We need a six-wheeled locker delivery robot, about 300 a year. The buyers run delivery services in hospitals, campuses and office parks, and send meals and parcels over pavements, through doors and up in lifts. It carries four orders, each behind its own door that a code opens. Each locker takes 25 kg (100 kg in all) and a box 260 mm wide, 170 high and 450 deep. Keep the robot within 1,050 mm long, 700 wide and 1,000 high, and aim for 70 kg empty.

It does 2 m/s on the level and climbs a 1:12 ramp fully loaded. It has to turn round inside a 1.2 m circle, cross 15 mm lift sills, and keep driving with either pair of end wheels 60 mm above the rest. From full speed it must stop within 2 m on level wet paving. It lives outdoors from -10 to 40 °C, sealed to IP65. The fleets run on 48 V: stay within 800 W steady, and last six hours between charges. It charges itself on a dock that we'll build to suit. If the power fails it must stay put on a ramp, and staff must still be able to get the orders out and push it away. One failed contact must not defeat the emergency stop.

I want it built for under 7,000 dollars, without a pile of tooling to pay off first. We assemble and test here, with our own sheet metal, welding, machining and printing. Our suppliers do castings, forgings, mouldings, pressings, extrusions, composites, springs, coatings, circuit boards and harnesses.

## Design

## What the ramp, the sill and the lift ask

I size for 180 kg: 100 kg of goods and 80 kg of robot, since 70 kg looks optimistic. On 1:12 the slope takes 147 N and rolling about 35 N. With two driven wheels of 121 mm radius that is 182 × 0.121 / 2 = 11 N m each. At 2 m/s it is 364 W at the ground.

A 15 mm sill is harder. A drive wheel carries 394 N, and about 506 N while its motor's reaction presses it down, so it needs 506 × 0.058 m = 29 N m to mount it from rest, and a friction of 0.55. A 160 mm wheel would ask 0.72, so the wheels stay large: 242 mm driven, 250 mm at the corners.

## Turning on the spot with six wheels

The drive wheels sit in the middle and steer by their difference in speed. The corners must then slide sideways. Plain tyres there would resist with 982 N × 0.7 × 0.262 m = 180 N m, which asks 40 N m of each drive wheel and a friction of 0.84. Castors would have to swing in the 168 mm between the chassis and the width limit, so their wheels could be 130 mm at most. Reckoned with the loads at rest, pushing the rear pair of those over the sill takes a friction of 0.55 at the drive wheels, against 0.35 with 250 mm wheels.

So the corners get omni wheels, each with two staggered rows of 14 rubber rollers. The farthest point, a front corner with its contact strip, lies 510 mm from the centre.

## Keeping the middle wheels on the ground

On a rigid chassis, raising one end by 60 mm lifts the middle wheels by 30 mm. Instead, each side has a bogie that joins front and drive wheel, and a sprung rear arm. With the front up 60 mm the bogie tilts 13.2° and the body follows by 4.7°, so the joint turns 8.5°. With the rear up it turns 8.4°. The stop allows 10.5°.

The bogie pivots near its middle, and a 30 N/mm coil-over presses its rear end down. That sends payload to the wheels that brake: an estimated 394 N on each drive wheel fully loaded, with 232 N in front and 259 N behind.

Bogies and arms are 25 mm 6061 plate, milled; 600 of each a year don't justify a forging die. Each stub axle is 17 mm C45. Its wheel's outer row of rollers stands 73 mm off the beam, so 259 N gives 39 MPa at the beam's face, or 118 MPa in a threefold shock.

## Motors inside the wheels

A geared motor would reach into the chassis, where the 330 mm wide battery lies across the drive axle's line in 358 mm of width. A direct-drive hub motor leaves that room alone. It gives 15 N m rated and 35 N m peak, against 11 and 29 needed, and 158 rpm is 2.0 m/s. Two 6005 bearings carry the drum on a 25 mm hollow shaft, and the cable leaves through its bore.

A spring-applied brake of 11 N m closes without power. The ramp asks 9 N m, and above 12 a half-loaded body would nod onto its stops. Drum, lid and stator carrier are gravity die cast in A356 and turned where bearings and brake seat.

## A sealed tub and a body that lifts off

Battery, servo driver, converter and controller sit in a tub of 3 mm 5052 sheet, folded and welded. Its four pivot blocks are faced and bored in line after welding, so weld distortion doesn't reach the axles. The deck closes the tub on a foam gasket, squeezed from 2.4 to 1.6 mm.

Above it stands a welded frame of 20 × 20 × 2 mm 6063 tube. A bearer with a full locker's 245 N at mid-span sees 245 × 462 / 4 / 787 = 36 MPa. The lockers are folded from 1 mm sheet, 300 × 201 mm inside.

Each door is a bonded pan and skin, 16 mm thick, with its hinge hidden inside. A torsion spring opens it with 0.40 N m when shut and 0.27 when open. The gasket and spring load the latch with about 15 N. Letting go takes 15 × 0.6 × 13 mm = 0.12 N m in friction, 0.14 in all, and the solenoid gives 0.2.

## Covers without big moulds

An injection tool for a 0.9 m cover costs tens of thousands of dollars, which is hundreds per robot in the first year. So only skirt and roof, which curve both ways, are vacuum formed in ASA. Front and rear shells are cut sheet bent hot, and the flat sides are laser-cut aluminium. Lenses, bumper and camera parts are printed. Moulds go where the count pays for them: 33,600 rollers a year, the wheel halves and rings in PA6-GF30, tyres, wheel covers and hub caps.

ASA grows about 1.8 mm more than aluminium over 0.9 m and 30 °C. Roof, band and lenses are therefore bonded into one cap, which stands on four pillars and hangs 1 mm clear of the shells.

## Power, stopping and wiring

Bought in are the 48 V 30 Ah pack, motor and brake sets, driver, converter, computer, lidar, cameras, screen, latches, dampers and bearings. The lidar limits the speed to what 0.15 g can stop. A bumper bar for kerbs and a contact strip for walls and legs forbid only forward driving, so the robot can back away.

The stop button has two channels: one drops the contactor, the other the driver's torque and the brake supply. The charging contacts stay dead until the dock's magnet closes a reed switch.

Charging in frost would harm the cells, and a diode bypasses the charging relay, so the lock sits in the pack itself. Its protection board blocks charging below 5 °C, and below 10 °C it lets the dock feed a 100 W heating mat. The lock also shuts out the motors' braking current, which the servo driver then burns in its own resistor. The rescue battery's charger has the same lock.

Motor cables loop from the wheels to sockets in the tub's sides. One plug links tub and body. Latch wires run down the gap between the lockers, so none crosses a hinge.

## Assembly and service

The tub is welded, bored, coated and fitted out; then come bogies, arms, motors and omni wheels. The body is built separately: frame, latches, lockers, doors, roof tray, shells, cap, skirt. It is lowered onto the tub, whose flange takes the deck's two pilot pins, and held by eight M6 screws. Changing the battery means lifting the body off again, which keeps the lockers whole but needs a lifting aid.

## Check against the brief

- **Size:** met; 936 × 628 × 898 mm over stop button, hub caps and lidar.
- **Empty mass, 70 kg:** missed; the pieces add up to about 80 kg. I see no cheap way to shed 10 kg: can you accept 80?
- **Payload and box:** met for the box; the mouth is 296 × 197 mm inside its seal, about 188 mm is clear under the lamp's cable, and the depth is 505 mm. Under 25 kg the bearers' 36 MPa is far below the 170 at which 6063-T6 yields, but the frame's welds, which soften it, still have to be calculated.
- **2 m/s and 1:12:** met by calculation, within rated torque.
- **1.2 m circle:** met, 1.02 m.
- **15 mm sill:** to be tested. The torque is there, but a friction of 0.55 from rest means dry ground or a run-up. For wet sills the run-up's speed and control are still to be settled.
- **60 mm at either end:** met, 8.5° of 10.5°. Empty, about 80 mm lifts the drive wheels.
- **Stopping in 2 m:** to be tested; 1.36 m at 0.15 g plus 0.4 m of reaction, at a friction of about 0.38. With only the front lockers loaded, braking above about 0.18 g makes the body nod onto its stops, and brakes of 28 N m could reach twice that. At 130 kg, 0.18 g takes 130 × 9.81 × 0.18 = 230 N, of which rolling gives 35 × 130 / 180 = 25, so each brake may reach (230 − 25) × 0.121 / 2 = 12 N m at most. Hence the 11 N m, with a spread of 1 N m either way. At full load that brakes with (2 × 11 / 0.121 + 35) / 180 = 1.2 m/s², so an emergency stop takes 1.66 m, plus about 0.2 m while the brakes close. At 10 N m it takes the whole 2 m, and more if rolling gives less than 35 N. So the brakes' lower limit must rise, or the driver must brake before its torque is cut; then it has to be tested at full load. Down the 1:12 ramp, from 1.2 m/s, such brakes need up to about 2.6 m.
- **800 W:** met by the sum; about 520 W for the drives on the ramp and 95 W for the rest.
- **Six hours:** to be tested; 1,440 Wh at about 195 W is 7.4 h. Six hours use 81% of the pack, so I need its capacity in frost and in old age from the maker; it may have to grow.
- **Charging itself:** to be tested once the dock exists; 30 Ah at 10 A take 3 h.
- **IP65, and -10 to 40 °C:** missed under the cap, which is open downward to dust, so the electronics there need sealed cases; tub, hub motors and lockers are to be tested. There is no fan against heat, so temperatures at 40 °C must be worked out. In frost the mat takes 10 kg × 1,000 J/kg K × 15 K / 100 W = 1,500 s, or about half an hour with losses, to bring the pack from -10 to 5 °C, where charging starts. The rescue battery has no mat, so in lasting frost it charges only after the robot has warmed up indoors; a full one holds both brakes open for 48 Wh / 16 W = 3 h, and for less in the cold. If the power fails, an empty one leaves the robot stuck, so the rescue battery needs a mat too.
- **Power failure:** to be tested on the ramp, which asks 9 N m of brakes that should give at least 10. A key and a rescue battery open them for pushing, and cables release the latches. Reaching those cables takes a key and ten security screws, which is slow: is it quick enough for your staff?
- **Emergency stop:** not met yet; either channel alone cuts the drives, but the release key has only one contact. If that welds, the rescue battery holds both brakes open, so the key needs a second one in series.
- **Cost:** not costed, so neither the 7,000 dollars nor the modest tooling is shown; parts, labour, moulds, casting dies and forming tools must be priced before release. Formed and bent covers, laser-cut sheet and one frame tube serve it.

One more trade-off: the four latch leads share one plug type, and so do the four locker lamps, so the assembler must match each to its own locker. The lamps are UV-C, and a crossed pair could shine from an open locker into someone's eyes. So a gate on the lock board feeds them only while all four door switches are closed, and a broken wire keeps them dark too. The final test must show that each code opens its own door, and that any open door darkens all four lamps.

The brakes' maker still has to confirm their narrow spread, and I won't release the design until that is settled.

design.py (build123d, millimetres) builds the pieces and their assembly, and ends with product, the parts list, where each made piece names the folder of its shop programs. Its other words: bodies: what moves as one, the first standing still; joins: how the copies of a body hold; joints: a tree, each at 0 in the pose drawn; stops: copies that meet at the end of a range; loops: pins that close a linkage; rolls: how it runs on the floor; springs: their two ends; cables: drawn only; order: each copy with the way it comes from, and how far; show: about six seconds of the product at work; along: threaded on before the wire is fixed; carries: the load of its use; yearly: how many are made in a year; spec: the ratings, loads, sizes and flows of such a product; drives: what moves each axis; tools: tool points with their payload. Part 1 of 4:

FILE: design.py
"""Six-wheeled locker delivery robot: two hub motors, four omni wheels, four lockers. The front is -y, the doors are +x."""
import functools
import math
from collections import defaultdict

from build123d import *


# Body outline
HALF_W, FRONT_Y, REAR_Y = 270, -486, 417
BOW_R, FRONT_R, REAR_R = 700, 55, 35
WALL, DRAFT, SEAM = 3, 3, 0.5  # of the plastic covers
FRONT_SEAM_Y, REAR_SEAM_Y = -390, 379
BAND_LOW, BAND_SIDE, BAND_TOP = 772, 796, 822
BAND_T, BAND_GAP, BAND_JOINTS, ROOF_GAP = 2, 1, (-320, 310), 2.2  # the band hangs free over the shells; the gap under the roof holds its seal
SPLICE_T, SPLICE_LAP, LAP_TOP = 2, 12, 801  # the strips behind the band's upper and lower seam
LENS_H, LENS_END_R = 17, 6
FRONT_LENS_ARC, FRONT_LENS_Y, REAR_LENS_REACH = 172, -378, 70
CAMERA_Z, CAMERA_W, CAMERA_H, CAMERA_Y = 797, 138, 40, -472
BEZEL_W, WINDOW, WINDOW_T, WINDOW_GAP = 152, (120, 32), 1.5, 1.5  # the bezel's flange, and the pane before the depth camera
LAMP_Z, LAMP_W, LAMP_H, LAMP_R = 544, 454, 104, 20
DOT, DOT_PITCH, DOT_ROWS, DOTS_ARC = 16, 20, (4, 4, 3, 2), 175
LAMP_BOARD, LAMP_BOARD_DEPTH = 84, 16
RIB_T, RIB_W, FRONT_RIB_Z = 10, 28, 765
STOP_BUTTON, RELEASE_KEY, SPEAKER, SONAR_Z, SONAR_X = (0, 720), (90, 720), (0, 600), 345, (-180, -60, 60, 180)  # on the rear shell
PANEL_T, RIVET_NUT_D, LOCK_D, LOCK_FLATS, LOCK_RISE, CAM_L, CAM_T, SPINDLE = 1.5, 6, 19, 16, 20, 32, 2, 7  # the service panel and its cam lock

# Roof
ROOF_FRONT, ROOF_REAR, ROOF_R = 868, 851, 12
CROWN_INSET, CROWN_H = 26, 4
LIDAR_Y, PLINTH_Z, PLINTH_D, DOME_R, LIDAR_Z = -400, 881, 104, 22, 837
SCREEN_X, SCREEN_W, SCREEN_L, BAY_X, BAY_Y, BAY_FLARE = 150, 110, 170, 70, 130, 50
PILLAR_X, PILLARS = 205, ((-330, 867), (335, 852))  # y and height of the roof screws' seats

# Skirt and bumper
BELLY_Z, LEDGE_Z, FLANGE_Z, LIP = 108, 264, 276, 4
SKIRT_X, SKIRT_Y, SKIRT_R, COVE_R = 236, 388, 42, 10
NOSE_X, NOSE_R, NOSE_COVE, EDGE_R = 152, 45, 24, 6
RECESS_X, RECESS_Z, RECESS_Y = 108, 166, -432
BUMPER_X, BUMPER_TOP, BUMPER_BACK, BUMPER_TRAVEL = 99, 157, -438, 5
GUIDE_X, GUIDE_Z, GUIDE_SEAT, GUIDE_BACK, SWITCH_GAP, SWITCH_L = 60, 139, -416, -398, 10, 40
HORN_X, HORN_GAP, STRIP_T, STRIP_Z = 30, 3, 2, 271  # the guide's horns, and the contact strip on the lip
NOTCHES = ((-346, -240, 135), (-286, -240, 168), (-24, 24, 178), (240, 288, 164))  # for the axles: from y, to y, top
SERVICE_X, SERVICE_Z, FUSE_NOTCH, FUSE_NOTCH_Z = 115, 170, 140, 252  # rear notch at the charging block, main switch and fuse hatch
WELL_X, WELL_Y, WELL_R = (237, 269), (215, 315), 8  # over the corner wheels
SKIRT_SCREWS = [(s * x, y) for s in (1, -1) for x, y in ((254, -131), (254, 131), (200, -420), (150, 405))]

# Running gear
AXLE_PITCH, TRACK_X, OMNI_R, DRIVE_R = 262, 272, 125, 121
PIVOT_Z, BOGIE_Y, ARM_Y, PIVOT_D, BUSH_D, BUSH_FLANGE = 150, -145, 162, 20, 23, 1.5
BEAM_X, BEAM_T, BEAM_R, END_FLOAT = 204, 25, 22, 0.3
BOGIE_SWING, BOGIE_STOPS, ARM_SWING, ARM_STOPS = (-10.5, 7), (-85, 135), (-4, 8), (-52, 70)  # droop and bump, and the arms of their stops
STOP_L, STOP_FOOT, STOP_D, SLEEVE_D, SLEEVE_L = 33, 8, 12, 24, 24
BLOCK_D, BLOCK_T, BLOCK_PCD, SPIGOT_D, SPIGOT_L, DOUBLER_T = 60, 8, 46, 32, 20, 6
DAMPER_ARM, DAMPER_RISE, DAMPER_L, DAMPER_EYE, SPRING_SEAT = 100, 12, 100, 12, 19
DAMPER_STROKES = {"Bogie damper": (-20, 14), "Damper": (-10, 20)}  # out and in
BOGIE_WIRE = 3.5  # of the bogie's coil spring
CLAMP_PITCH, CLAMP_T, FLAT = 44, 12, 10.5

# Omni wheel
ROLLERS, ROW, ROLLER_R, ROLLER_L, LUG_H = 14, 17.5, 14.5, 36, 4.4
CORE_D, CORE_L, CORE_PLAY, PIN_D, PIN_L = 11, 37.4, 1.2, 5, 45  # inside a roller; the end play takes the swelling of wet PA6
CAP_DEPTH, CAP_CATCH, CAP_FINGERS, PRY_NOTCH = 11, 7, 6, 5
RIM_IN, RIM_OUT, RIM_H, SPOKES, HUB_R, CAP_R = 81, 95, 14.5, 6, 26.5, 22.5
RIM_SCREWS, RIM_SCREW_R, HEAD_SINK, PILOT_R, PILOT_L = 7, 88, 5, 17.2, 3
STUB_D, OMNI_BEARINGS = 17, (-28, 4)  # 6003 bearings, 17 x 35 x 10
HUB_PLAY = 0.4  # the hub's shoulders lie closer than the spacer is long, so that swollen PA6 doesn't load the bearings

# Hub motor
TYRE_W, TYRE_SHOULDER, TREADS, TREAD_DEPTH, ZIGZAG = 60, 16, 28, 2.5, 5
DRUM_R, DRUM_LIP, DRUM_BORE, DRUM_IN, DRUM_OUT, LID_T = 98, 102, 85, -26, 29, 4
MOTOR_BEARINGS, BEARING_W, SHIM_T, BOSS_R = (-22, 10), 12, 0.5, 28  # 6005 bearings, 25 x 47 x 12
SHAFT_D, SHAFT_BORE, COLLAR_R, CABLE_SLOT, SLOT_END, MOTOR_CABLE, SEAL_D, SEAL_W, ENCODER_Z = 25, 12, 16, 10, -31.5, 8.5, 35, 7, -16
STATOR_IN, STATOR_OUT, STACK, TEETH, POLES = 59, 77.5, 25, 27, 30
WEB, CARRIER_END, CARRIER_BORE = (0, 5), -19.4, 14.5
LID_SCREWS, LID_SCREW_R, COVER_SCREWS, BRAKE_SCREW_R, HALL_SCREW_R = 8, 92, 6, 41, 55
RING_IN, RING_OUT, COVER_RISE = 81.5, 89.5, CAP_DEPTH
LID_RING, LID_RING_H = (80, 87.5), 1.5
BRAKE_D, BRAKE_BORE, BRAKE_PLATE_D, BRAKE_ROOM, DISH_R = 108, 60, 120, 28, (62, 73)  # the drum's web is dished out over the brake
MAGNET_H, AIR_GAP, ARMATURE_T, DISC_T, COUNTER_T, LINING = 13, 0.15, 3.5, 2.5, 3, (42, 52.5)
HUB_TEETH, HUB_ROOT, HUB_TIP, HUB_T, HUB_SCREW_R = 24, 36.5, 39, 5.5, 32.3

# Tub and deck
TUB_X, TUB_Y, TUB_LOW, TUB_T, TUB_BEND, TUB_FLANGE, WELD_LAND = 182, 325, 110, 3, 4, 30, 5
DECK_Z, DECK_T, DECK_DROP, GASKET_T, LIMITER_T, LIMITER_HOLE = 300, 3, 22, 2.4, 1.6, 11.8
BODY_BOLTS = [(s * x, y) for s in (1, -1) for x, y in ((201, 68), (201, -305), (135, 344), (135, -344))]
BATTERY, BATTERY_Y, PAD_T, STRAP_X, STRAP_FOOT, STRAP_END = (330, 220, 130), 26, 3, 100, 156, 124
HATCH, HATCH_RIM, HATCH_T, VENT_AT, PILOTS = (90, 70), 18, 2, (-120, 250), [(0, -344), (0, 344)]
MOTOR_SOCKET, TRUNK_SOCKET, TRUNK, PLUG_H, PLUG_L = (-200, 272), (-120, 150), (-120, -385), 27, 42
SHELF, SHELF_AT, SHELF_PILLAR, MOUNT_H = (140, 110), (22, -205), 42, 15
POWER_BOARD, POWER_AT, POWER_STANDOFF, CONTROL_BOARD = (120, 90), (15, 219), 25, (96, 104)  # the power board stands on the rear wall, its fuses toward the hatch
DRIVER_Z, CONTACTOR_AT, RESCUE_AT, CONVERTER_AT = 225, (130, -262), (-83, 232), (72, 235)
CHARGE_X, CHARGE_Z, CHARGE_DEPTH, CONTACT_PITCH, SWITCH_X, REED_D, REED_L = 45, 146, 50, 60, -70, 6, 25

# Lockers
DOOR_EDGE, DOOR_H, DOOR_GAP, DOOR_T, DOOR_LOW = 375, 242, 4, 16, 304
DOOR_SHEET, SKIN_SHEET, HEEL, DOOR_SWING, DOOR_PRELOAD, ROD_D, ROD_POINT, LUG_T, TAB = 1.5, 1, 9, 105, 220, 6, 1.5, 4, (19, 6)
KNUCKLE_Z, KNUCKLE_L, SPRING_R, SPRING_WIRE, SPRING_TURNS, SPRING_LEGS, SPRING_LEAN = 77.5, 40, 5.1, 1.6, 27, (27, 36), 30
TUBE, TUBE_WALL, TUBE_R, NEAR_X, FAR_X, POST_Y = 20, 2, 1, 230, -252, 355
LINER_Y, LINER_W, LINER_H, LINER_T, LINER_PLAY, MOUTH_X = 189.5, 302, 203, 1, 2, 246
FACE_T, GUTTER, LATCH_Y, LATCH_T, LATCH_BOLT, PAWL_X, PAWL_SWING, PULL_PITCH = 2, 12, 19, 18, 28, -27, 25, 18
TRAY_Z, TRAY_T, TRAY_INSET, TRAY_FLANGE, TRAY_FLANGE_Y = 797, 2, 8, 18, 335
KEEPER_AT, SCREEN_RIM, SCREEN_FOAM, LIDAR_FOAM, DOOR_FOAM = (248, 346), 16, 4, 3, 15
FISHEYE_Z, FISHEYE_ROOM, LOCK_BOARD, LOCK_AT, CORNER_BOARD = 811, 26, (90, 130), (-60, 0), (50, 24)
COMPUTER_AT, FUSES_AT, ROUTER_AT = (-175, -200), (-185, -20), (-60, 200)  # on the roof tray

# Circuit boards and the places of their sockets
BOARD_T, LAMP_PLUG, CORNER_PLUG, HALL_PLUG = 1.6, (-36, 30), (0, 5), (-54, 0)
POWER_PLUGS = {"battery": (-36, 27), "drives": (34, 27), "converter": (34, 3), "charger": (38, -20), "control": (-42, -33), "dock": (-17, -39)}
CONTROL_PLUGS = {"supply": (-24, 46), "rescue": (-8, 46), "battery": (20, 46), "power": (-42, 26), "trunk": (-42, 10), "stop": (-42, -7), "bumper": (-42, -25),
                 "release": (-28, -46), "right brake": (-10, -46), "left brake": (4, -46), "contactor": (22, -46), "driver": (42, 10)}
LOCK_PLUGS = {"supply": (-39, -18), "trunk": (-39, 26), "computer": (-39, 41), "headlights": (-20, -58), "front corners": (-4, -58), "rear corners": (12, 58), "sonar": (-22, 58), "speaker": (-4, 58),
              **{f"latch {k + 1}": (39, 28 * k - 48) for k in range(4)}, **{f"UV {k + 1}": (39, 28 * k - 35) for k in range(4)}}

# Sizes that follow from those
PITCH = {3: 0.5, 4: 0.7, 5: 0.8, 6: 1, 8: 1.25, 10: 1.5}
CLEAR = {3: 3.4, 4: 4.5, 5: 5.5, 6: 6.6, 8: 9}
CLINCH = {3: (4.2, 6.3, 1.5), 4: (5.4, 7.9, 2), 5: (6.4, 8.7, 2), 6: (8.7, 11, 4)}  # hole, body, height
STANDOFF = {3: 4.2, 5: 7.1}
BONDED_SEAL_T = 1
SIDES = (1, -1)
FLOOR_Z, TUB_TOP = TUB_LOW + TUB_T, DECK_Z - DECK_T - LIMITER_T
ROOF_EDGE, SHELL_TOP, SPLICE_INSET = BAND_TOP + ROOF_GAP, BAND_SIDE - BAND_GAP, BAND_T + ROOF_GAP
BEAM_OUT = BEAM_X + BEAM_T / 2
BEAM_W = BEAM_OUT - TRACK_X  # the beam's outer face, along the wheel's axis
SHAFT_END = BEAM_OUT + BUSH_FLANGE + END_FLOAT
PIN_CIRCLE = OMNI_R - ROLLER_R
LUG_PHASE = 90 / ROLLERS
HINGE_X, HINGE_Y = HALF_W - DOOR_T / 2, DOOR_EDGE - HEEL
DOOR_REACH = HINGE_Y - DOOR_GAP / 2
LEVEL = DOOR_H + DOOR_GAP
DOOR_Z = [DOOR_LOW + DOOR_H / 2 + k * LEVEL for k in (0, 1)]
RAIL_Z = (DECK_Z + TUBE / 2, DECK_Z + TUBE / 2 + LEVEL, TRAY_Z - TUBE / 2)
LINER_Z = [z + TUBE / 2 for z in RAIL_Z[:2]]
FACE_X, BACK_X = NEAR_X + TUBE / 2, FAR_X - TUBE / 2
RAIL_L, BEARER_L, POST_L = 2 * POST_Y - TUBE, NEAR_X - FAR_X - TUBE, TRAY_Z - DECK_Z
TRAY_TOP = TRAY_Z + TRAY_T
CORNER_Y = FRONT_Y + BOW_R - math.sqrt((BOW_R - FRONT_R) ** 2 - (HALF_W - FRONT_R) ** 2)


def tan(angle):
    return math.tan(math.radians(angle))


def polar(r, angle):
    return r * math.cos(math.radians(angle)), r * math.sin(math.radians(angle))


@functools.cache
def plan(grow=0):
    """The body's outline, with its bowed front."""
    with BuildSketch() as shape:
        with Locations((0, REAR_Y + grow)):
            Rectangle(2 * (HALF_W + grow), 2 * BOW_R, align=(Align.CENTER, Align.MAX))
        with Locations((0, FRONT_Y + BOW_R)):
            Circle(BOW_R + grow, mode=Mode.INTERSECT)
        fillet([v for v in shape.vertices() if v.Y < 0 and abs(v.X) > 1], FRONT_R + grow)
        fillet(shape.vertices().group_by(Axis.Y)[-1], max(REAR_R + grow, 8))
    return shape.sketch


def pad(x, y, width, length, radius):
    with BuildSketch() as shape:
        with Locations((x, y)):
            RectangleRounded(width, length, radius)
    return shape.sketch


def tapered(sketch, z, rise, angle):
    """The sketch at height z, drawn up (or down) by rise and narrowing by angle."""
    with BuildPart() as part:
        extrude(sketch.moved(Pos(0, 0, z)), rise, dir=(0, 0, 1))
        draft([f for f in part.faces() if abs(f.normal_at().Z) < 0.1], Plane.XY.offset(z), angle if rise > 0 else -angle)
    return part.part


def block(x0, x1, y0, y1, z0, z1):
    return Solid.make_box(abs(x1 - x0), abs(y1 - y0), abs(z1 - z0), Plane((min(x0, x1), min(y0, y1), min(z0, z1))))


def ring_of(count, r, start=0):
    return [polar(r, start + 360 * k / count) for k in range(count)]


def grid(width, length, x=0, y=0):
    return [(x + a * width / 2, y + b * length / 2) for a in SIDES for b in SIDES]


def facing(origin, way, x_dir=None):
    """A place whose z points along way; its x is up unless way is upright."""
    return Plane(origin, x_dir=x_dir or ((1, 0, 0) if abs(way[2]) > 0.9 else (0, 0, 1)), z_dir=way).location


def up(points, z):
    return [facing((x, y, z), (0, 0, 1)) for x, y in points]


def down(points, z):
    return [facing((x, y, z), (0, 0, -1)) for x, y in points]


def on_bow(arc, z):
    """A place on the front face, arc from its middle: x across, y up, z outward."""
    across, out = math.sin(arc / BOW_R), math.cos(arc / BOW_R)
    return Plane((BOW_R * across, FRONT_Y + BOW_R * (1 - out), z), x_dir=(out, across, 0), z_dir=(across, -out, 0))


def on_rear(x, z):
    return facing((x, REAR_Y, z), (0, 1, 0))


def outline(points, plane=Plane.XY, radius=0):
    """A third number after a point rounds that corner."""
    with BuildSketch(plane) as shape:
        Polygon(*[p[:2] for p in points], align=None)
        for u, v, r in [p for p in points if len(p) == 3]:
            fillet(shape.vertices().sort_by_distance((u, v, 0))[0], r)
        if radius:
            fillet(shape.vertices(), radius)
    return shape.sketch


def wall(outer, inner):
    """The strip between two insets of the body's outline."""
    return plan(-outer) - plan(-inner)


def between(y0, y1, x0=-300, x1=300):
    return outline([(x0, y0), (x1, y0), (x1, y1), (x0, y1)])


def bent(points, t, r, plane):
    """The section of a sheet t thick, folded with inside radius r along the centre line through points."""
    line = [Vector(*p) for p in points]
    ways = [(b - a).normalized() for a, b in zip(line, line[1:])]
    pairs = list(zip(ways[:1] + ways, ways + ways[-1:]))
    shifts = [Vector(-(a + b).Y, (a + b).X) * (t / 2 / (1 + a.dot(b))) for a, b in pairs]
    with BuildSketch(plane) as section:
        Polygon(*[p + s for p, s in zip(line, shifts)], *[p - s for p, s in zip(line[::-1], shifts[::-1])], align=None)
        for p, s, (a, b) in list(zip(line, shifts, pairs))[1:-1]:
            inward = s if a.cross(b).Z > 0 else -s
            fillet(section.vertices().sort_by_distance(p + inward)[0], r)
            fillet(section.vertices().sort_by_distance(p - inward)[0], r + t)
    return section.sketch


# Features: each works on the piece that is being built.
def slab(sketch, z0, z1, mode=Mode.ADD):
    extrude(sketch.moved(Pos(0, 0, z0)), z1 - z0, dir=(0, 0, 1), mode=mode)


def fold_along_y(points, t, r, y0, y1):
    extrude(bent(points, t, r, Plane.XZ.offset(-y0)), y1 - y0, dir=(0, 1, 0))


def fold_along_x(points, t, r, x0, x1):
    extrude(bent(points, t, r, Plane.YZ.offset(x0)), x1 - x0, dir=(1, 0, 0))


def turned(profile, mode=Mode.ADD):
    revolve(outline(profile, Plane.XZ), Axis.Z, mode=mode)


def post(d, height, places=(Location(),), top=None):
    with Locations(*places):
        if top:
            Cone(d / 2, top / 2, height, align=(Align.CENTER, Align.CENTER, Align.MIN))
        else:
            Cylinder(d / 2, height, align=(Align.CENTER, Align.CENTER, Align.MIN))


def holes(d, depth, places=(Location(),)):
    with Locations(*places):
        Cylinder(d / 2, depth, align=(Align.CENTER, Align.CENTER, Align.MAX), mode=Mode.SUBTRACT)


def tapped(d, depth, places=(Location(),)):
    """A blind thread, with the tap's run-out below it."""
    holes(d, depth, places)
    holes(d - PITCH[d], depth + 3 * PITCH[d], places)


def reamed(d, points, z0, z1):
    """Through holes with a lead-in at the upper end."""
    holes(d, z1 - z0, up(points, z1))
    with Locations(*up(points, z1)):
        Cone(d / 2, d / 2 + 0.5, 0.5, align=(Align.CENTER, Align.CENTER, Align.MAX), mode=Mode.SUBTRACT)


def sleeve(outside, bore, length, z=0):
    with BuildPart() as part:
        post(outside, length, [Pos(0, 0, z)])
        holes(bore, length, [Pos(0, 0, z + length)])
    return part.part


# ---------------------------------------------------------------- formed covers
GUIDE_HOLES = [facing((x, RECESS_Y - 4, GUIDE_Z), (0, -1, 0)) for x in (-GUIDE_X, 0, GUIDE_X)]
STRIP_LEAD = facing((0, FRONT_Y - LIP, STRIP_Z), (0, -1, 0))
FRONT_RIB_SCREWS = [tuple(on_bow(arc, 0).from_local_coords((0, 0, -17)))[:2] for arc in (-225, -115, 115, 225)]
REAR_RIB_SCREWS = [(x, REAR_Y - 17) for x in (-185, -75, 75, 185)]
SHELL_SCREWS, ACCESS_D = FRONT_RIB_SCREWS[::3] + REAR_RIB_SCREWS, 11  # under the deck; a driver reaches them through the skirt's ledge


@functools.cache
def skirt_body(t):
    """The skirt as a solid, t inside its skin; it runs on past both trimmed edges."""
    top, ledge, belly = FLANGE_Z + 20, LEDGE_Z + t, BELLY_Z + t
    with BuildPart() as nose:
        with BuildSketch(Plane.XZ.offset(SKIRT_Y - 50)) as front:
            x, foot = NOSE_X - t, NOSE_X - t - (ledge - belly) * tan(DRAFT)
            half = [(foot, belly), (x, ledge), (HALF_W + 20, ledge), (HALF_W + 20, top)]
            Polygon(*half, *[(-u, v) for u, v in half[::-1]], align=None)
            fillet([v for v in front.vertices() if abs(abs(v.X) - x) < 0.01], NOSE_COVE + t)
        extrude(amount=200)
        add(block(-HALF_W - 20, HALF_W + 20, 50 - SKIRT_Y, REAR_Y + 20, ledge, top))
        add(tapered(plan(LIP - t + 20 * tan(DRAFT)), top, BELLY_Z - 10 - top, DRAFT), mode=Mode.INTERSECT)
        fillet(nose.edges().group_by(Axis.Z)[0].sort_by(Axis.Y)[0], NOSE_R - t)
        fillet([e for e in nose.edges() if abs(e.center().Z - ledge) < 0.01 and e.center().Y > REAR_Y - 1], EDGE_R - t)
        with BuildPart(mode=Mode.SUBTRACT) as recess:
            add(tapered(pad(0, RECESS_Y - 50, 2 * (RECESS_X + t), 100 + 2 * t, 8 + t), RECESS_Z + t, -90, -DRAFT))
            fillet(recess.edges().group_by(Axis.Z)[-1], 7 + t)
        fillet([e for e in nose.edges() if abs(e.center().Z - RECESS_Z - t) < 0.01 and e.center().Y < FRONT_Y + 15 and e.length > 100], EDGE_R - t)
    with BuildPart() as body:
        add(tapered(pad(0, 0, 2 * (SKIRT_X - t), 2 * (SKIRT_Y - t), SKIRT_R - t), ledge, BELLY_Z - 12 - LEDGE_Z, DRAFT))
        extrude(pad(0, 0, 2 * (SKIRT_X + 15), 2 * (SKIRT_Y + 15), SKIRT_R + 15).moved(Pos(0, 0, ledge)), 8)
        fillet([e for e in body.edges() if abs(e.center().Z - ledge) < 0.01 and abs(e.center().X - SKIRT_X + t) < 0.01], COVE_R + t)
        fillet(body.edges().group_by(Axis.Z)[0], EDGE_R + 2 - t)
        add(nose.part)
    return body.part


def wheel_wells():
    return [pad(x, y, WELL_X[1] - WELL_X[0], WELL_Y[1] - WELL_Y[0], WELL_R) for x, y in grid(sum(WELL_X), sum(WELL_Y))]


def make_skirt():
    with BuildPart() as skirt:
        add(skirt_body(0) & block(-300, 300, -520, 450, BELLY_Z, FLANGE_Z))
        add(skirt_body(WALL), mode=Mode.SUBTRACT)
        with BuildPart(mode=Mode.SUBTRACT):
            for s in SIDES:
                add([block(s * (SKIRT_X - 35), s * (SKIRT_X + 5), y0, y1, BELLY_Z - 1, top) for y0, y1, top in NOTCHES])
            for well in wheel_wells():
                slab(well, LEDGE_Z - 12, FLANGE_Z + 1)
            add(block(-SERVICE_X, SERVICE_X, SKIRT_Y - 20, SKIRT_Y + 5, BELLY_Z - 1, SERVICE_Z))
            add(block(POWER_AT[0] - FUSE_NOTCH / 2, POWER_AT[0] + FUSE_NOTCH / 2, SKIRT_Y - 20, SKIRT_Y + 5, SERVICE_Z, FUSE_NOTCH_Z))
            post(CLEAR[5], 2 * WALL, up(SKIRT_SCREWS, LEDGE_Z - 1))
            post(ACCESS_D, 4 * WALL, up(SHELL_SCREWS, LEDGE_Z - 2 * WALL))
            post(19, 15, [at * Pos(0, 0, -15) for at in GUIDE_HOLES])
            post(4, 2 * WALL, [STRIP_LEAD * Pos(0, 0, -2 * WALL)])
    return skirt.part


def make_contact_strip():
    """A flat switch on the lip, the foremost line of the robot: walls and legs press it, kerbs press the bar."""
    lip = lambda out: tapered(plan(LIP + out), FLANGE_Z, LEDGE_Z - FLANGE_Z, DRAFT)
    with BuildPart() as strip:
        add(lip(STRIP_T))
        add(lip(0), mode=Mode.SUBTRACT)
        add(block(-300, 300, -520, CORNER_Y, STRIP_Z - 5, STRIP_Z + 5), mode=Mode.INTERSECT)
    return strip.part


ROOF_SCREWS = [Pos(s * PILLAR_X, y, z) for y, z in PILLARS for s in SIDES]
ROOF_SLOPE = Plane((0, 0, (ROOF_FRONT + ROOF_REAR) / 2), x_dir=(1, 0, 0), z_dir=(0, ROOF_FRONT - ROOF_REAR, REAR_Y - FRONT_Y))
AERIALS = [ROOF_SLOPE.location * Pos(x, y, CROWN_H - WALL - 1) for x, y in ((20, -230), (-170, 200), (60, 260))]
SCREEN_AT = ROOF_SLOPE.location * Pos(SCREEN_X, 0)
SCREEN_HOLES = [(s * (SCREEN_W / 2 + SCREEN_RIM - 4), y) for s in SIDES for y in (-65, 0, 65)] + [(0, s * (SCREEN_L / 2 + SCREEN_RIM - 4)) for s in SIDES]
SCREEN_SCREWS = [SCREEN_AT * Pos(u, v) for u, v in SCREEN_HOLES]


@functools.cache
def roof_body(t):
    """The roof as a solid, t inside its skin; it runs on past the trimmed edge."""
    ease = t * tan(15)
    with BuildPart() as roof:
        add(tapered(plan(20 * tan(DRAFT) - t), BAND_TOP - 20, 90, DRAFT))
        split(bisect_by=ROOF_SLOPE.offset(-t), keep=Keep.BOTTOM)
        fillet(roof.faces().sort_by(Axis.Z)[-1].edges(), ROOF_R - t)
        crown = tapered(plan(1 - CROWN_INSET - t * tan(20)), -t - 1, CROWN_H + 1, 50)
        # The screen's bay slopes with the roof and is open toward the doors, so that rain runs out
        bay = outline([(BAY_X - ease, -BAY_Y - ease), (HALF_W + 30, -BAY_Y - ease), (HALF_W + 30, BAY_Y + BAY_FLARE + ease), (BAY_X - ease, BAY_Y + ease)], radius=20 + ease)
        add((crown.fillet(EDGE_R + 2 - t, crown.edges().group_by(Axis.Z)[-1]) - tapered(bay, -t - 2, 12, -60)).moved(ROOF_SLOPE.location))
        with Locations((0, LIDAR_Y, PLINTH_Z - t)):
            Cone(PLINTH_D / 2 - t * tan(27) + 20 * tan(35), PLINTH_D / 2 - t * tan(27), 20, align=(Align.CENTER, Align.CENTER, Align.MAX))
        fillet(roof.edges().group_by(Axis.Z)[-1], EDGE_R + 2 - t)
        with Locations(*[at * Pos(0, 0, -t) for at in ROOF_SCREWS]):
            Cone(9 + ease, 9 + ease + 6 * tan(60), 6, align=(Align.CENTER, Align.CENTER, Align.MIN), mode=Mode.SUBTRACT)
    return roof.part


def make_roof():
    with BuildPart() as roof:
        add(roof_body(0) & block(-300, 300, -520, 450, ROOF_EDGE, PLINTH_Z + 1))
        add(roof_body(WALL), mode=Mode.SUBTRACT)
        with BuildPart(mode=Mode.SUBTRACT):
            add([lens_strip(front, -2, 8, ROOF_GAP) for front in (True, False)])
            mirror(about=Plane.YZ)
            post(2 * DOME_R + 2, 5, [Pos(0, LIDAR_Y, PLINTH_Z - 4)])
            slab(pad(SCREEN_X, 0, SCREEN_W + 1, SCREEN_L + 1, 6), ROOF_REAR, ROOF_FRONT)
            post(CLEAR[4], 5, [at * Pos(0, 0, -4) for at in SCREEN_SCREWS])
            post(CLEAR[5], 5, [at * Pos(0, 0, -4) for at in ROOF_SCREWS])
    return roof.part


def make_lidar_gasket():  # drawn free, like the screen's: the roof squeezes both by a third
    return sleeve(62, 2 * DOME_R + 2, LIDAR_FOAM)


def make_screen_gasket():
    with BuildPart() as gasket:
        slab(pad(0, 0, SCREEN_W + SCREEN_RIM, SCREEN_L + SCREEN_RIM, 12) - pad(0, 0, SCREEN_W, SCREEN_L, 6), 0, SCREEN_FOAM)
    return gasket.part


# ---------------------------------------------------------------- shells, band and lamps
PANEL_Z = (340, 480, 620, 760)  # screws of the right shell
PANEL_SCREWS = [facing((-HALF_W, y, z), (-1, 0, 0)) for y, heights in ((POST_Y, PANEL_Z), (-POST_Y, PANEL_Z), (0, RAIL_Z[::2])) for z in heights]
PANEL_LOCK = facing((-HALF_W, 0, RAIL_Z[1] + TUBE / 2 + LOCK_RISE), (-1, 0, 0), (0, 0, -1))  # x points along the shut cam, behind the middle rail
LOCK_GRIP = HALF_W + FAR_X + TUBE / 2 + 0.2
GRILLE = [(0, 0), *ring_of(6, 9), *ring_of(12, 18)]
DOTS = [((1.5 - column) * DOT_PITCH, (row - 1.5) * DOT_PITCH) for row, count in enumerate(DOT_ROWS) for column in range(count)]
LAMP_SCREWS = grid(2 * DOT_PITCH, 2 * DOT_PITCH)
CRADLE_SCREWS, WINDOW_Y = [(s * 84, -445) for s in SIDES], CAMERA_Y - WINDOW_GAP
CAMERA_SCREWS = [facing((s * 47.5, CAMERA_Y + 30, CAMERA_Z), (0, 1, 0)) for s in SIDES]  # two M4, 95 apart
FISHEYES = [facing((s * HALF_W, 0, FISHEYE_Z), (s, 0, 0)) for s in SIDES] + [on_rear(0, FISHEYE_Z)]


@functools.cache
def under_band():
    """All that lies below the band, whose lower edge sweeps up round the front corners."""
    centre, start, end = Vector(HALF_W - FRONT_R, CORNER_Y), -68, -10
    ray = lambda angle, r: centre + Vector(*polar(r, angle))
    sections = []
    for k in range(9):
        angle, z = start + (end - start) * k / 8, BAND_LOW + (BAND_SIDE - BAND_LOW) * (1 - math.cos(math.pi * k / 8)) / 2
        corners = [ray(angle, r) + Vector(0, 0, h) for r, h in ((30, BAND_LOW - 9), (80, BAND_LOW - 9), (80, z), (30, z))]
        sections.append(Wire.make_polygon(corners))
    sweep = Solid.make_loft(sections)
    side = [ray(end, 80), ray(end, 30), Vector(centre.X, REAR_Y), Vector(HALF_W + 30, REAR_Y)]
    with BuildPart() as room:
        slab(outline([(p.X, p.Y) for p in side]), BAND_LOW - 9, BAND_SIDE)
        add(sweep)
        mirror(about=Plane.YZ)
        add(block(-310, 310, -520, 450, FLANGE_Z, BAND_LOW))
    return room.part


def bow_window(width, height, radius, z):
    """A round-cornered opening in the front face, its edges square to the skin."""
    reach = width / 2 - radius
    with BuildPart() as window:
        for s in SIDES:
            with BuildSketch(on_bow(s * (reach + radius / 2), z).offset(-20)):
                with Locations((-s * radius / 2, 0)):
                    Rectangle(2 * radius, height)
                with Locations((-s * radius / 2, 0)):
                    SlotOverall(height + 0.01, 2 * radius, rotation=90, mode=Mode.INTERSECT)
            extrude(amount=30)
        ends = [on_bow(s * reach, 0).from_local_coords((0, 0, out)) for s, out in ((1, -18), (1, 50), (-1, 50), (-1, -18))]
        slab(outline([(p.X, p.Y) for p in ends]), z - height / 2, z + height / 2)
    return window.part


def make_front_shell():
    with BuildPart() as shell:
        slab(wall(0, WALL) & between(-520, FRONT_SEAM_Y), FLANGE_Z, BAND_TOP)
        add(under_band().moved(Pos(0, 0, -BAND_GAP)), mode=Mode.INTERSECT)
        add(bow_window(LAMP_W, LAMP_H, LAMP_R, LAMP_Z), mode=Mode.SUBTRACT)
    return shell.part


def make_rear_shell():
    with BuildPart() as shell:
        slab(wall(0, WALL) & between(REAR_SEAM_Y, 450), FLANGE_Z, SHELL_TOP)
        holes(22.3, WALL, [on_rear(*STOP_BUTTON), on_rear(*RELEASE_KEY)])
        holes(19.2, WALL, [on_rear(x, SONAR_Z) for x in SONAR_X])
        holes(4, WALL, [on_rear(SPEAKER[0] + u, SPEAKER[1] + v) for u, v in GRILLE])
    return shell.part


def lock_section(play=0):
    """The double D of a cam lock."""
    with BuildSketch() as section:
        Circle((LOCK_D + play) / 2)
        Rectangle(2 * LOCK_D, LOCK_FLATS + play, mode=Mode.INTERSECT)
    return section.sketch


def make_right_shell():  # the service panel; it is of the frame's metal, so that both grow alike in the sun
    with BuildPart() as shell:
        add(block(-HALF_W, PANEL_T - HALF_W, FRONT_SEAM_Y + SEAM, REAR_SEAM_Y - SEAM, FLANGE_Z, SHELL_TOP))
        holes(5, PANEL_T, PANEL_SCREWS)
        extrude(PANEL_LOCK * lock_section(0.4), PANEL_T, dir=(1, 0, 0), mode=Mode.SUBTRACT)
    return shell.part


def make_door_surround():  # of the deck's metal, like the service panel
    y0, y1, jamb, sill = FRONT_SEAM_Y + SEAM, REAR_SEAM_Y - SEAM, -DOOR_EDGE - DOOR_GAP, DOOR_LOW - DOOR_GAP
    with BuildPart() as surround:
        extrude(outline([(y0, FLANGE_Z), (y1, FLANGE_Z), (y1, sill), (jamb, sill), (jamb, SHELL_TOP), (y0, SHELL_TOP)], Plane.YZ.offset(HALF_W - WALL)), WALL, dir=(1, 0, 0))
    return surround.part


def rib(region, screws):
    with BuildPart() as part:
        slab(wall(WALL, WALL + RIB_W) & region, 0, RIB_T)
        holes(3.3, RIB_T, up(screws, RIB_T))
    return part.part


def make_front_rib():
    return rib(between(-520, FRONT_SEAM_Y - 10), FRONT_RIB_SCREWS)


def make_rear_rib():
    return rib(between(REAR_Y - WALL - RIB_W - 5, 450, -232, 232), REAR_RIB_SCREWS)


def make_front_lap():  # it stands on the upper rib, inside the band, and turns driven rain back out of the seam
    with BuildPart() as lap:
        slab(wall(WALL, WALL + SPLICE_T) & beyond_arc(BEZEL_W / 2 + 3, FRONT_SEAM_Y), FRONT_RIB_Z + RIB_T, LAP_TOP)
    return lap.part


def make_front_band():
    with BuildPart() as band:
        slab(wall(0, BAND_T) & between(-520, BAND_JOINTS[0]), BAND_LOW - 5, BAND_TOP)
        add(under_band(), mode=Mode.SUBTRACT)
        add(bow_window(CAMERA_W, CAMERA_H, CAMERA_H / 2 - 1, CAMERA_Z), mode=Mode.SUBTRACT)
    return band.part


def make_side_band():
    with BuildPart() as band:
        add(block(-BAND_T, 0, BAND_JOINTS[0] + SEAM, BAND_JOINTS[1] - SEAM, BAND_SIDE, BAND_TOP))
        holes(10.4, BAND_T, [facing((0, 0, FISHEYE_Z), (1, 0, 0))])
    return band.part


def make_rear_band():
    with BuildPart() as band:
        slab(wall(0, BAND_T) & between(BAND_JOINTS[1], 450), BAND_SIDE, BAND_TOP)
        holes(10.4, BAND_T, FISHEYES[2:])
    return band.part


def beyond_arc(arc, y):
    """The left front corner, from arc along the bow back to y."""
    inner, outer = (on_bow(arc, 0).from_local_coords((0, 0, out)) for out in (-40, 20))
    return outline([(inner.X, inner.Y), (outer.X, outer.Y), (300, outer.Y), (300, y), (inner.X, y)])


def lens_region(front, more):
    if front:
        return beyond_arc(FRONT_LENS_ARC - more, FRONT_LENS_Y + more)
    return between(REAR_Y - REAR_LENS_REACH - more, 450, HALF_W - REAR_LENS_REACH - more, 300)


def lens_strip(front, outer, inner, more=0, end_r=LENS_END_R):
    with BuildPart() as strip:
        slab(wall(outer, inner) & lens_region(front, more), BAND_TOP, BAND_TOP + LENS_H + more)
        fillet([e for e in strip.edges().group_by(Axis.Z)[-1].filter_by(GeomType.LINE) if abs(e.length - inner + outer) < 0.01], end_r)
    return strip.part


def corner_lens(front):
    """The strip that shows, and a tongue behind it that is bonded to the band."""
    with BuildPart() as lens:
        add(lens_strip(front, 0, WALL))
        slab(wall(BAND_T, 2 * WALL) & lens_region(front, -2), BAND_TOP - 16, BAND_TOP + 8)
    return lens.part


def make_left_front_lens():
    return corner_lens(True)


def make_right_front_lens():
    return mirror(corner_lens(True), Plane.YZ)


def make_rear_lens():
    return corner_lens(False)


# Roof, lenses and band are bonded into one cap, which lifts off by the roof's four screws and is fast to no metal along its edge
def splice(side, outer=SPLICE_INSET, inner=SPLICE_INSET + SPLICE_T):
    """A strip behind the seam of roof and band, from lens to lens; it is notched over that side's camera."""
    clear = ROOF_GAP + 1
    ends = [on_bow(s * (FRONT_LENS_ARC - clear), 0).from_local_coords((0, 0, out)) for s, out in ((1, -40), (1, 40), (-1, 40), (-1, -40))]
    x, y, half = HALF_W - REAR_LENS_REACH - clear, REAR_Y - REAR_LENS_REACH - clear, FISHEYE_ROOM / 2
    region, notch = {"front": (outline([(p.X, p.Y) for p in ends]), between(-520, 0, -BEZEL_W / 2 - 1, BEZEL_W / 2 + 1)),
                     "side": (between(FRONT_LENS_Y + clear, y, 0, 300), between(-half, half)),
                     "rear": (between(0, 450, -x, x), between(0, 450, -half, half))}[side]
    with BuildPart() as strip:
        slab(wall(outer, inner) & region, BAND_TOP - SPLICE_LAP, BAND_TOP + SPLICE_LAP)
        slab(notch, BAND_SIDE, BAND_TOP, Mode.SUBTRACT)
    return strip.part


def make_front_splice():
    return splice("front")


def make_side_splice():
    return splice("side")


def make_rear_splice():
    return splice("rear")


def make_headlight_panel():
    with BuildPart() as panel:
        slab(wall(0, WALL), LAMP_Z - LAMP_H, LAMP_Z + LAMP_H)
        add(bow_window(LAMP_W - 0.6, LAMP_H - 0.6, LAMP_R - 0.3, LAMP_Z), mode=Mode.INTERSECT)
        with BuildSketch(*[on_bow(s * (DOTS_ARC + u), LAMP_Z + v).offset(1) for s in SIDES for u, v in DOTS]):
            RectangleRounded(DOT + 0.6, DOT + 0.6, 4.3)
        extrude(amount=-2 * WALL, mode=Mode.SUBTRACT)
    return panel.part


def make_headlight_backing():
    with BuildPart() as backing:
        slab(wall(WALL, 2 * WALL), LAMP_Z - LAMP_H, LAMP_Z + LAMP_H)
        add(bow_window(LAMP_W + 18, LAMP_H + 24, 10, LAMP_Z), mode=Mode.INTERSECT)
        with BuildSketch(*[on_bow(s * DOTS_ARC, LAMP_Z) for s in SIDES]):
            RectangleRounded(LAMP_BOARD + 8, LAMP_BOARD + 8, 5)
        extrude(amount=-12, mode=Mode.SUBTRACT)
    return backing.part


@functools.cache
def make_left_headlight_lens():
    seat = on_bow(DOTS_ARC, LAMP_Z)
    with BuildPart() as lens:
        slab(wall(WALL, WALL + 2), LAMP_Z - LAMP_H, LAMP_Z + LAMP_H)
        with BuildSketch(seat):
            RectangleRounded(LAMP_BOARD + 6, LAMP_BOARD + 6, 5)
        extrude(amount=-12, mode=Mode.INTERSECT)
        with BuildSketch(*[on_bow(DOTS_ARC + u, LAMP_Z + v) for u, v in DOTS]):
            RectangleRounded(DOT, DOT, 4)
        extrude(amount=-WALL - 1)
        feet = [seat.location * Pos(u, v, -LAMP_BOARD_DEPTH) for u, v in LAMP_SCREWS]
        post(6.4, LAMP_BOARD_DEPTH - WALL - 1.2, feet)
        holes(2.3, 9, [at * Rot(180, 0, 0) for at in feet])
    return lens.part


def make_right_headlight_lens():
    return mirror(make_left_headlight_lens(), Plane.YZ)


def make_camera_bezel():
    """The funnel in the front band. Sealant beds it in the band, and the window in its rebate."""
    mouth, back = (Plane((0, y, CAMERA_Z), x_dir=(1, 0, 0), z_dir=(0, -1, 0)) for y in (FRONT_Y - 1, WINDOW_Y))
    with BuildPart() as bezel:
        add(bow_window(CAMERA_W - 2 * SEAM, CAMERA_H - 2 * SEAM, CAMERA_H / 2 - 1 - SEAM, CAMERA_Z))
        slab(plan() & between(-520, WINDOW_Y), BAND_LOW, BAND_TOP, Mode.INTERSECT)
        slab(plan(-BAND_T) & between(-520, WINDOW_Y, -BEZEL_W / 2, BEZEL_W / 2), FRONT_RIB_Z + RIB_T + BAND_GAP, BAND_TOP - 1)
        with BuildSketch(mouth):
            SlotOverall(CAMERA_W - 3, CAMERA_H - 3)
        with BuildSketch(back.offset(WINDOW_T)):
            SlotOverall(WINDOW[0] - 8, WINDOW[1] - 8)
        loft(mode=Mode.SUBTRACT)
        with BuildSketch(back):
            SlotOverall(WINDOW[0] + 2 * SEAM, WINDOW[1] + 2 * SEAM)
        extrude(amount=WINDOW_T, mode=Mode.SUBTRACT)
    return bezel.part


def make_camera_cradle():  # it holds the depth camera on the roof tray, dry behind the window
    back, low, high = CAMERA_Y + 26, CAMERA_Z - 12, CAMERA_Z + 14
    with BuildPart() as cradle:
        slab(pad(0, CRADLE_SCREWS[0][1] - 5, 186, 24, 5), TRAY_TOP, TRAY_TOP + 5)
        add(block(-68, 68, back - 16, back + 4, low, high))
        add([block(-64, 64, CAMERA_Y, back, low, high), block(-64, 64, back + 4, back + 14, low, high), block(-36, -20, back, back + 4, CAMERA_Z + 5, high)], mode=Mode.SUBTRACT)
        holes(CLEAR[4], 4, CAMERA_SCREWS)
        holes(CLEAR[4], 5, up(CRADLE_SCREWS, TRAY_TOP + 5))
    return cradle.part


# ---------------------------------------------------------------- bumper
def bumper_body(t):
    with BuildPart() as body:
        with BuildSketch(Plane.YZ.shift_origin((0, FRONT_Y + BOW_R, 0))) as section:
            r = BOW_R + LIP - 1 - t
            Polygon(((FLANGE_Z - BELLY_Z - 3) * tan(DRAFT) - r, BELLY_Z + 3 + t), (0, BELLY_Z + 3 + t), (0, BUMPER_TOP - t), ((FLANGE_Z - BUMPER_TOP) * tan(DRAFT) - r, BUMPER_TOP - t), align=None)
            front = section.vertices().sort_by(Axis.X)[:2].sort_by(Axis.Y)
            fillet(front[1], 5 - t)
            fillet(section.vertices().group_by(Axis.Y)[0].sort_by(Axis.X)[0], NOSE_R - 5 - t)
        revolve(axis=Axis((0, FRONT_Y + BOW_R, 0), (0, 0, 1)))
        add(block(t - BUMPER_X, BUMPER_X - t, -520, BUMPER_BACK + t, BELLY_Z, BUMPER_TOP + 5), mode=Mode.INTERSECT)
        if not t:
            ends = body.faces().filter_by(Axis.X)
            fillet([e for f in ends for e in f.edges() if e.center().Y < BUMPER_BACK - 0.1], 4)
    return body.part


def make_bumper():
    seats = [facing((x, BUMPER_BACK, GUIDE_Z), (0, 1, 0)) for x in (-GUIDE_X, GUIDE_X, 0)]
    with BuildPart() as bumper:
        add(bumper_body(0))
        add(bumper_body(WALL), mode=Mode.SUBTRACT)
        post(16, 36, [at * Rot(180, 0, 0) for at in seats])
        add(bumper_body(0), mode=Mode.INTERSECT)
        holes(7, 13, seats[:2])
        holes(6.1, 3, seats[2:])
    return bumper.part

def make_bumper_guide():  # bonded behind the recess
    face = lambda z: RECESS_Y + WALL + (RECESS_Z + WALL - z) * tan(DRAFT)
    low, high = GUIDE_Z - 16, GUIDE_Z + 14
    backs = [facing((x, GUIDE_BACK, GUIDE_Z), (0, -1, 0)) for x in (-GUIDE_X, GUIDE_X, 0)]
    nose = GUIDE_BACK - BUMPER_BACK - BUMPER_TRAVEL
    with BuildPart() as guide:
        extrude(outline([(face(low), low), (face(low) + 5, low), (face(low) + 5, high), (face(high), high)], Plane.YZ), GUIDE_X + 25, both=True)
        post(18, nose, backs)
        horn = -TUB_Y - STOP_L - HORN_GAP  # a hard blow passes through the horns into the tub
        post(16, horn - face(GUIDE_Z) - 2, [facing((s * HORN_X, horn, GUIDE_Z), (0, -1, 0)) for s in SIDES])
        fronts = [at * Pos(0, 0, nose) for at in backs]
        with BuildSketch(*[Plane(at) for at in fronts[:2]]):  # the slots let the bar rock when one end is struck
            SlotOverall(9.6, 8.4, rotation=90)
        extrude(amount=-nose, mode=Mode.SUBTRACT)
        holes(13, nose + GUIDE_SEAT - GUIDE_BACK, fronts[:2])
        holes(8.4, nose, fronts[2:])
        with BuildSketch(Plane(fronts[2])):  # holds the switch's front nut
            RegularPolygon(6.7, 6, major_radius=False)
        extrude(amount=GUIDE_BACK - GUIDE_SEAT - nose, mode=Mode.SUBTRACT)
    return guide.part


def make_bumper_spring():
    return sleeve(12, 10, GUIDE_SEAT - BUMPER_BACK)


# ---------------------------------------------------------------- omni wheel
RIM_BOSSES, RING_GATE = ring_of(RIM_SCREWS, RIM_SCREW_R), polar(RIM_SCREW_R, 90 / RIM_SCREWS)
OMNI_SEAT, MOTOR_SEAT, RING_RELIEF = 17.455, 23.49, 0.3  # radii that grip the bearings' outer rings; the roller rings meet on their bosses


def cored(mouth, end, places, depth):
    """Holes that a tapered core pin leaves."""
    with Locations(*places):
        Cone(end / 2, mouth / 2, depth, align=(Align.CENTER, Align.CENTER, Align.MAX), mode=Mode.SUBTRACT)


def rim(height, phase):
    """A hollow rim on z = 0, with a lug between each two rollers; half of each pin's seat lies in it."""
    lean, side = height * tan(1), (CORE_L + CORE_PLAY) / 2
    root, tip = RIM_OUT - 2, PIN_CIRCLE + 7.5
    half = lambda r, z: (r * math.sin(math.pi / ROLLERS) - side - z * tan(1)) / math.cos(math.pi / ROLLERS)
    with BuildPart() as lug:
        for z, end in ((0, tip), (LUG_H, tip - 1.5)):
            with BuildSketch(Plane.XY.offset(z)):
                Polygon((root, -half(root, z)), (end, -half(end, z)), (end, half(end, z)), (root, half(root, z)), align=None)
        loft(ruled=True)
        for z, end, width in ((LUG_H, PIN_CIRCLE + 3, 1.5), (12, RIM_OUT + 2, 1.2)):  # gusset
            with BuildSketch(Plane.XY.offset(z)):
                Polygon((root, -width), (end, -width), (end, width), (root, width), align=None)
        loft(ruled=True)
    with BuildPart() as part:
        turned([(RIM_IN, 0), (RIM_IN + lean, height - 2.5), (RIM_IN + 3, height), (RIM_OUT - 1.5, height), (RIM_OUT - lean, height - 1.5), (RIM_OUT, 0),
                (RIM_OUT - 3, 0), (RIM_OUT - 3 - lean, height - 3), (RIM_IN + 3 + lean, height - 3), (RIM_IN + 3, 0)])
        with PolarLocations(0, ROLLERS, phase):
            add(lug.part)
        with PolarLocations(PIN_CIRCLE, ROLLERS, phase + 180 / ROLLERS):
            Cylinder(PIN_D / 2 + 0.1, PIN_L + 0.4, rotation=(90, 0, 0), mode=Mode.SUBTRACT)
        post(8.6, height - 2, up(RIM_BOSSES, 0), top=9)
    return part.part


@functools.cache
def spoked_half():
    with BuildPart() as spoke:
        add(tapered(outline([(HUB_R - 3, -8), (RIM_IN + 1.5, -6), (RIM_IN + 1.5, 6), (HUB_R - 3, 8)]), 0, 3.5, 15))
        for x, height in ((HUB_R - 2, 12.5), (RIM_IN + 2, 9)):
            with BuildSketch(Plane.YZ.offset(x)):
                Polygon((-1.7, 3), (1.7, 3), (1.2, height), (-1.2, height), align=None)
        loft()
    with BuildPart() as part:
        add(rim(RIM_H, LUG_PHASE))
        with PolarLocations(0, SPOKES):
            add(spoke.part)
    return part.part


def make_outer_wheel_half():
    seat, catch, floor = OMNI_BEARINGS[1] - ROW, RIM_H - CAP_CATCH, RIM_H - CAP_DEPTH
    with BuildPart() as half:
        add(spoked_half())
        turned([(15.5, -ROW - PILOT_L), (PILOT_R - 0.4, -ROW - PILOT_L), (PILOT_R, 0.6 - ROW - PILOT_L), (PILOT_R, -ROW), (21, -ROW), (21.4, 0),
                (HUB_R, 0), (HUB_R - 0.6, RIM_H - 1), (HUB_R - 2, RIM_H), (CAP_R + 0.5, RIM_H), (CAP_R, RIM_H - 0.5), (CAP_R, catch),
                (CAP_R + 0.6, catch), (CAP_R + 0.6, catch - 3), (CAP_R - 0.1, catch - 3), (CAP_R - 0.2, floor), (18.2, floor), (18, seat + 10.5), (OMNI_SEAT, seat + 10), (OMNI_SEAT, seat), (15.5, seat)])
        cored(3.7, 3.45, down(RIM_BOSSES, 0), RIM_H - 3)
    return half.part


def make_inner_wheel_half():
    seat = -OMNI_BEARINGS[0] - ROW - 10
    with BuildPart() as half:
        add(spoked_half())
        turned([(15.5, PILOT_L + 0.3 - ROW), (PILOT_R + 0.03, PILOT_L + 0.3 - ROW), (PILOT_R + 0.07, -ROW), (19.4, -ROW), (19.8, 0),
                (HUB_R, 0), (HUB_R - 0.4, RIM_H - 2), (HUB_R - 2.8, RIM_H - 2), (HUB_R - 3.1, 3.5), (21.4, 3.5), (21, seat + 11),
                (18, seat + 11), (OMNI_SEAT, seat + 10.5), (OMNI_SEAT, seat - HUB_PLAY), (15.5, seat - HUB_PLAY)])
        post(11.8, RIM_H - 2, up(RIM_BOSSES, 0), top=12.2)
        cored(4.8, 4.4, up(RIM_BOSSES, RIM_H), RIM_H)
        cored(8.9, 8.6, up(RIM_BOSSES, RIM_H), HEAD_SINK)  # the heads lie sunk, clear of the skirt
    return half.part


def make_roller_ring():  # two lie back to back between the rows
    with BuildPart() as part:
        add(rim(ROW - RING_RELIEF, -LUG_PHASE))
        post(8.8, 2, up(RIM_BOSSES, ROW - 2), top=8.6)
        post(5.4, 2, up([RING_GATE], ROW - 2), top=5)
        cored(4.8, 4.4, up(RIM_BOSSES, ROW), ROW)
    return part.part


CORE_FLANK = [(CORE_D / 2 - 0.25, -CORE_L / 2), (CORE_D / 2, 0), (CORE_D / 2 - 0.25, CORE_L / 2)]


def make_roller_core():  # it turns on the pin, and its ends run against the lugs
    with BuildPart() as core:
        turned([*CORE_FLANK, *[(PIN_D / 2 + play, z) for play, z in ((0.24, CORE_L / 2), (0.1, 3), (0.1, -3), (0.24, -CORE_L / 2))]])
    return core.part


def make_roller():
    """A barrel whose flank is an arc of the wheel's circle, moulded on its core."""
    end = math.sqrt(OMNI_R ** 2 - (ROLLER_L / 2) ** 2) - PIN_CIRCLE
    with BuildPart() as roller:
        with BuildSketch(Plane.XZ) as section:
            with BuildLine():
                ThreePointArc((end, -ROLLER_L / 2), (ROLLER_R, 0), (end, ROLLER_L / 2))
                Polyline((end, ROLLER_L / 2), (0, ROLLER_L / 2), (0, -ROLLER_L / 2), (end, -ROLLER_L / 2))
            make_face()
            chamfer(section.vertices().group_by(Axis.X)[-1], 1.2)
        revolve(axis=Axis.Z)
        turned([*CORE_FLANK, (0, CORE_L / 2), (0, -CORE_L / 2)], Mode.SUBTRACT)
    return roller.part


def cap_slits():
    """They part the cap's skirt into fingers; the last two make the notch for a screwdriver."""
    slit = lambda width, r, top: tapered(between(-width / 2, width / 2, r, CAP_R + 3), -CAP_DEPTH - 1, CAP_DEPTH + 1 + top, 1)
    return [at * slit(2, CAP_R - 3, -1.8) for at in PolarLocations(0, CAP_FINGERS, 180 / CAP_FINGERS)] + [Rot(0, 0, 180) * slit(PRY_NOTCH, CAP_R - 3, -1.8), Rot(0, 0, 180) * slit(PRY_NOTCH, CAP_R - 1, 2)]


def make_hub_cap():
    """Its fingers snap in behind a step of the hub; the barbs' backs slope at 45 degrees, so that it can be prised out."""
    barb, r = -CAP_CATCH - 0.5, CAP_R + 0.35
    with BuildPart() as cap:
        turned([(0, 2), (10, 1.8), (CAP_R - 1.5, 1), (CAP_R - 0.2, 0), (CAP_R - 0.1, barb + 0.45), (r, barb), (r, barb - 0.6), (CAP_R - 0.55, -CAP_DEPTH),
                (CAP_R - 1.35, -CAP_DEPTH), (CAP_R - 1.55, -1, 0.6), (10, -0.2), (0, 0)])
        add(cap_slits(), mode=Mode.SUBTRACT)
    return cap.part


def make_stub_axle():
    r, tail, seat, nut = STUB_D / 2, BEAM_W - BEAM_T + 0.5, OMNI_BEARINGS[0], OMNI_BEARINGS[1] + 9.5
    with BuildPart() as axle:
        turned([(0, tail), (r - 0.5, tail), (r - 0.01, tail + 0.5), (r - 0.01, BEAM_W), (11, BEAM_W), (11, seat), (r, seat), (r, nut - 0.5), (r - 0.5, nut),
                (3.9, nut), (3.9, nut + 2.5), (5, nut + 2.5), (5, 29), (4, 30), (0, 30)])
        tapped(6, 14, down([(0, 0)], tail))
    return axle.part


def make_axle_washer():
    return sleeve(22, 10.5, 4)


def make_bearing_spacer():
    return sleeve(22, 18, OMNI_BEARINGS[1] - OMNI_BEARINGS[0] - 10)


# ---------------------------------------------------------------- hub motor
LEAD_Z, PHASE_ANGLE, PHASE_Z, POTTING = -5, 90, -15.5, (-23, -14)
LEAD_EXITS = [facing((*polar(COLLAR_R, angle), LEAD_Z), (*polar(1, angle), 0)) for angle in (180, PHASE_ANGLE)]  # for the signal and the phase leads
PHASE_WAYS = [facing((*polar(STATOR_IN, PHASE_ANGLE + turn), PHASE_Z), (*polar(1, PHASE_ANGLE + turn), 0)) for turn in (6, 0, -6)]
HALL_SCREWS = [polar(HALL_SCREW_R, 180 + s * 28) for s in SIDES]
ENCODER_SCREWS = [(41, s * 14) for s in SIDES]
BRAKE_SCREWS = ring_of(3, BRAKE_SCREW_R, 60)
HUB_SCREWS, DISH_Z = ring_of(6, HUB_SCREW_R, 30), BRAKE_ROOM + 4
DISC_Z = WEB[1] + MAGNET_H + AIR_GAP + ARMATURE_T
COVER_SCREW_R = (RING_IN + RING_OUT) / 2
BRAKE_LEAD = polar(26, 180)


def make_motor_shaft():  # the cable lies straight in its bore while the lid goes on, and is then lifted out through the slot
    r, tail, inner, outer = SHAFT_D / 2, BEAM_W - BEAM_T - 3.5, MOTOR_BEARINGS[0] + BEARING_W, MOTOR_BEARINGS[1]
    nose, bore = outer + BEARING_W - 0.5, SHAFT_BORE / 2
    with BuildPart() as shaft:
        turned([(bore, tail), (r - 1, tail), (r, tail + 1), (r, inner), (COLLAR_R, inner), (COLLAR_R, WEB[0]), (CARRIER_BORE + 0.02, WEB[0]), (CARRIER_BORE + 0.02, outer - 0.5), (CARRIER_BORE - 0.5, outer),
                (r, outer), (r, nose - 0.5), (r - 0.5, nose), (bore, nose)])
        holes(7, COLLAR_R - 3, LEAD_EXITS)
        with BuildSketch(Plane.YZ.offset(2)):
            with Locations((0, tail)):
                SlotOverall(2 * (SLOT_END - tail), CABLE_SLOT, rotation=90)
        extrude(amount=r, mode=Mode.SUBTRACT)
        add(block(-FLAT, -r, -r, r, BEAM_W - BEAM_T - 0.2, BEAM_W + 0.2), mode=Mode.SUBTRACT)
    return shaft.part


def make_stator_carrier():  # its stop on the shaft and the brake's seat and pilot are turned with its bore
    pilot, top, relief = BRAKE_D / 2 + 0.05, STACK / 2 + 2, WEB[1] - 0.8
    with BuildPart() as carrier:
        turned([(CARRIER_BORE + 0.5, WEB[0]), (51, WEB[0]), (51, CARRIER_END), (STATOR_IN - 0.5, CARRIER_END), (STATOR_IN - 0.02, CARRIER_END + 0.5), (STATOR_IN - 0.02, STACK / 2), (STATOR_IN + 2, STACK / 2),
                (STATOR_IN + 2, top), (pilot + 0.5, top), (pilot, top - 0.5), (pilot, WEB[1]), (35.3, WEB[1]), (35, relief), (20.2, relief, 1.5), (20, 9), (CARRIER_BORE, 9), (CARRIER_BORE, WEB[0] + 0.5)])
        holes(CLEAR[4], WEB[1], up(BRAKE_SCREWS, WEB[1]))
        holes(3, WEB[1], up(ENCODER_SCREWS, WEB[1]))
        holes(6, WEB[1], up([BRAKE_LEAD], WEB[1]))
        holes(3, 10, PHASE_WAYS)
        tapped(3, 7, down(HALL_SCREWS, CARRIER_END))
    return carrier.part
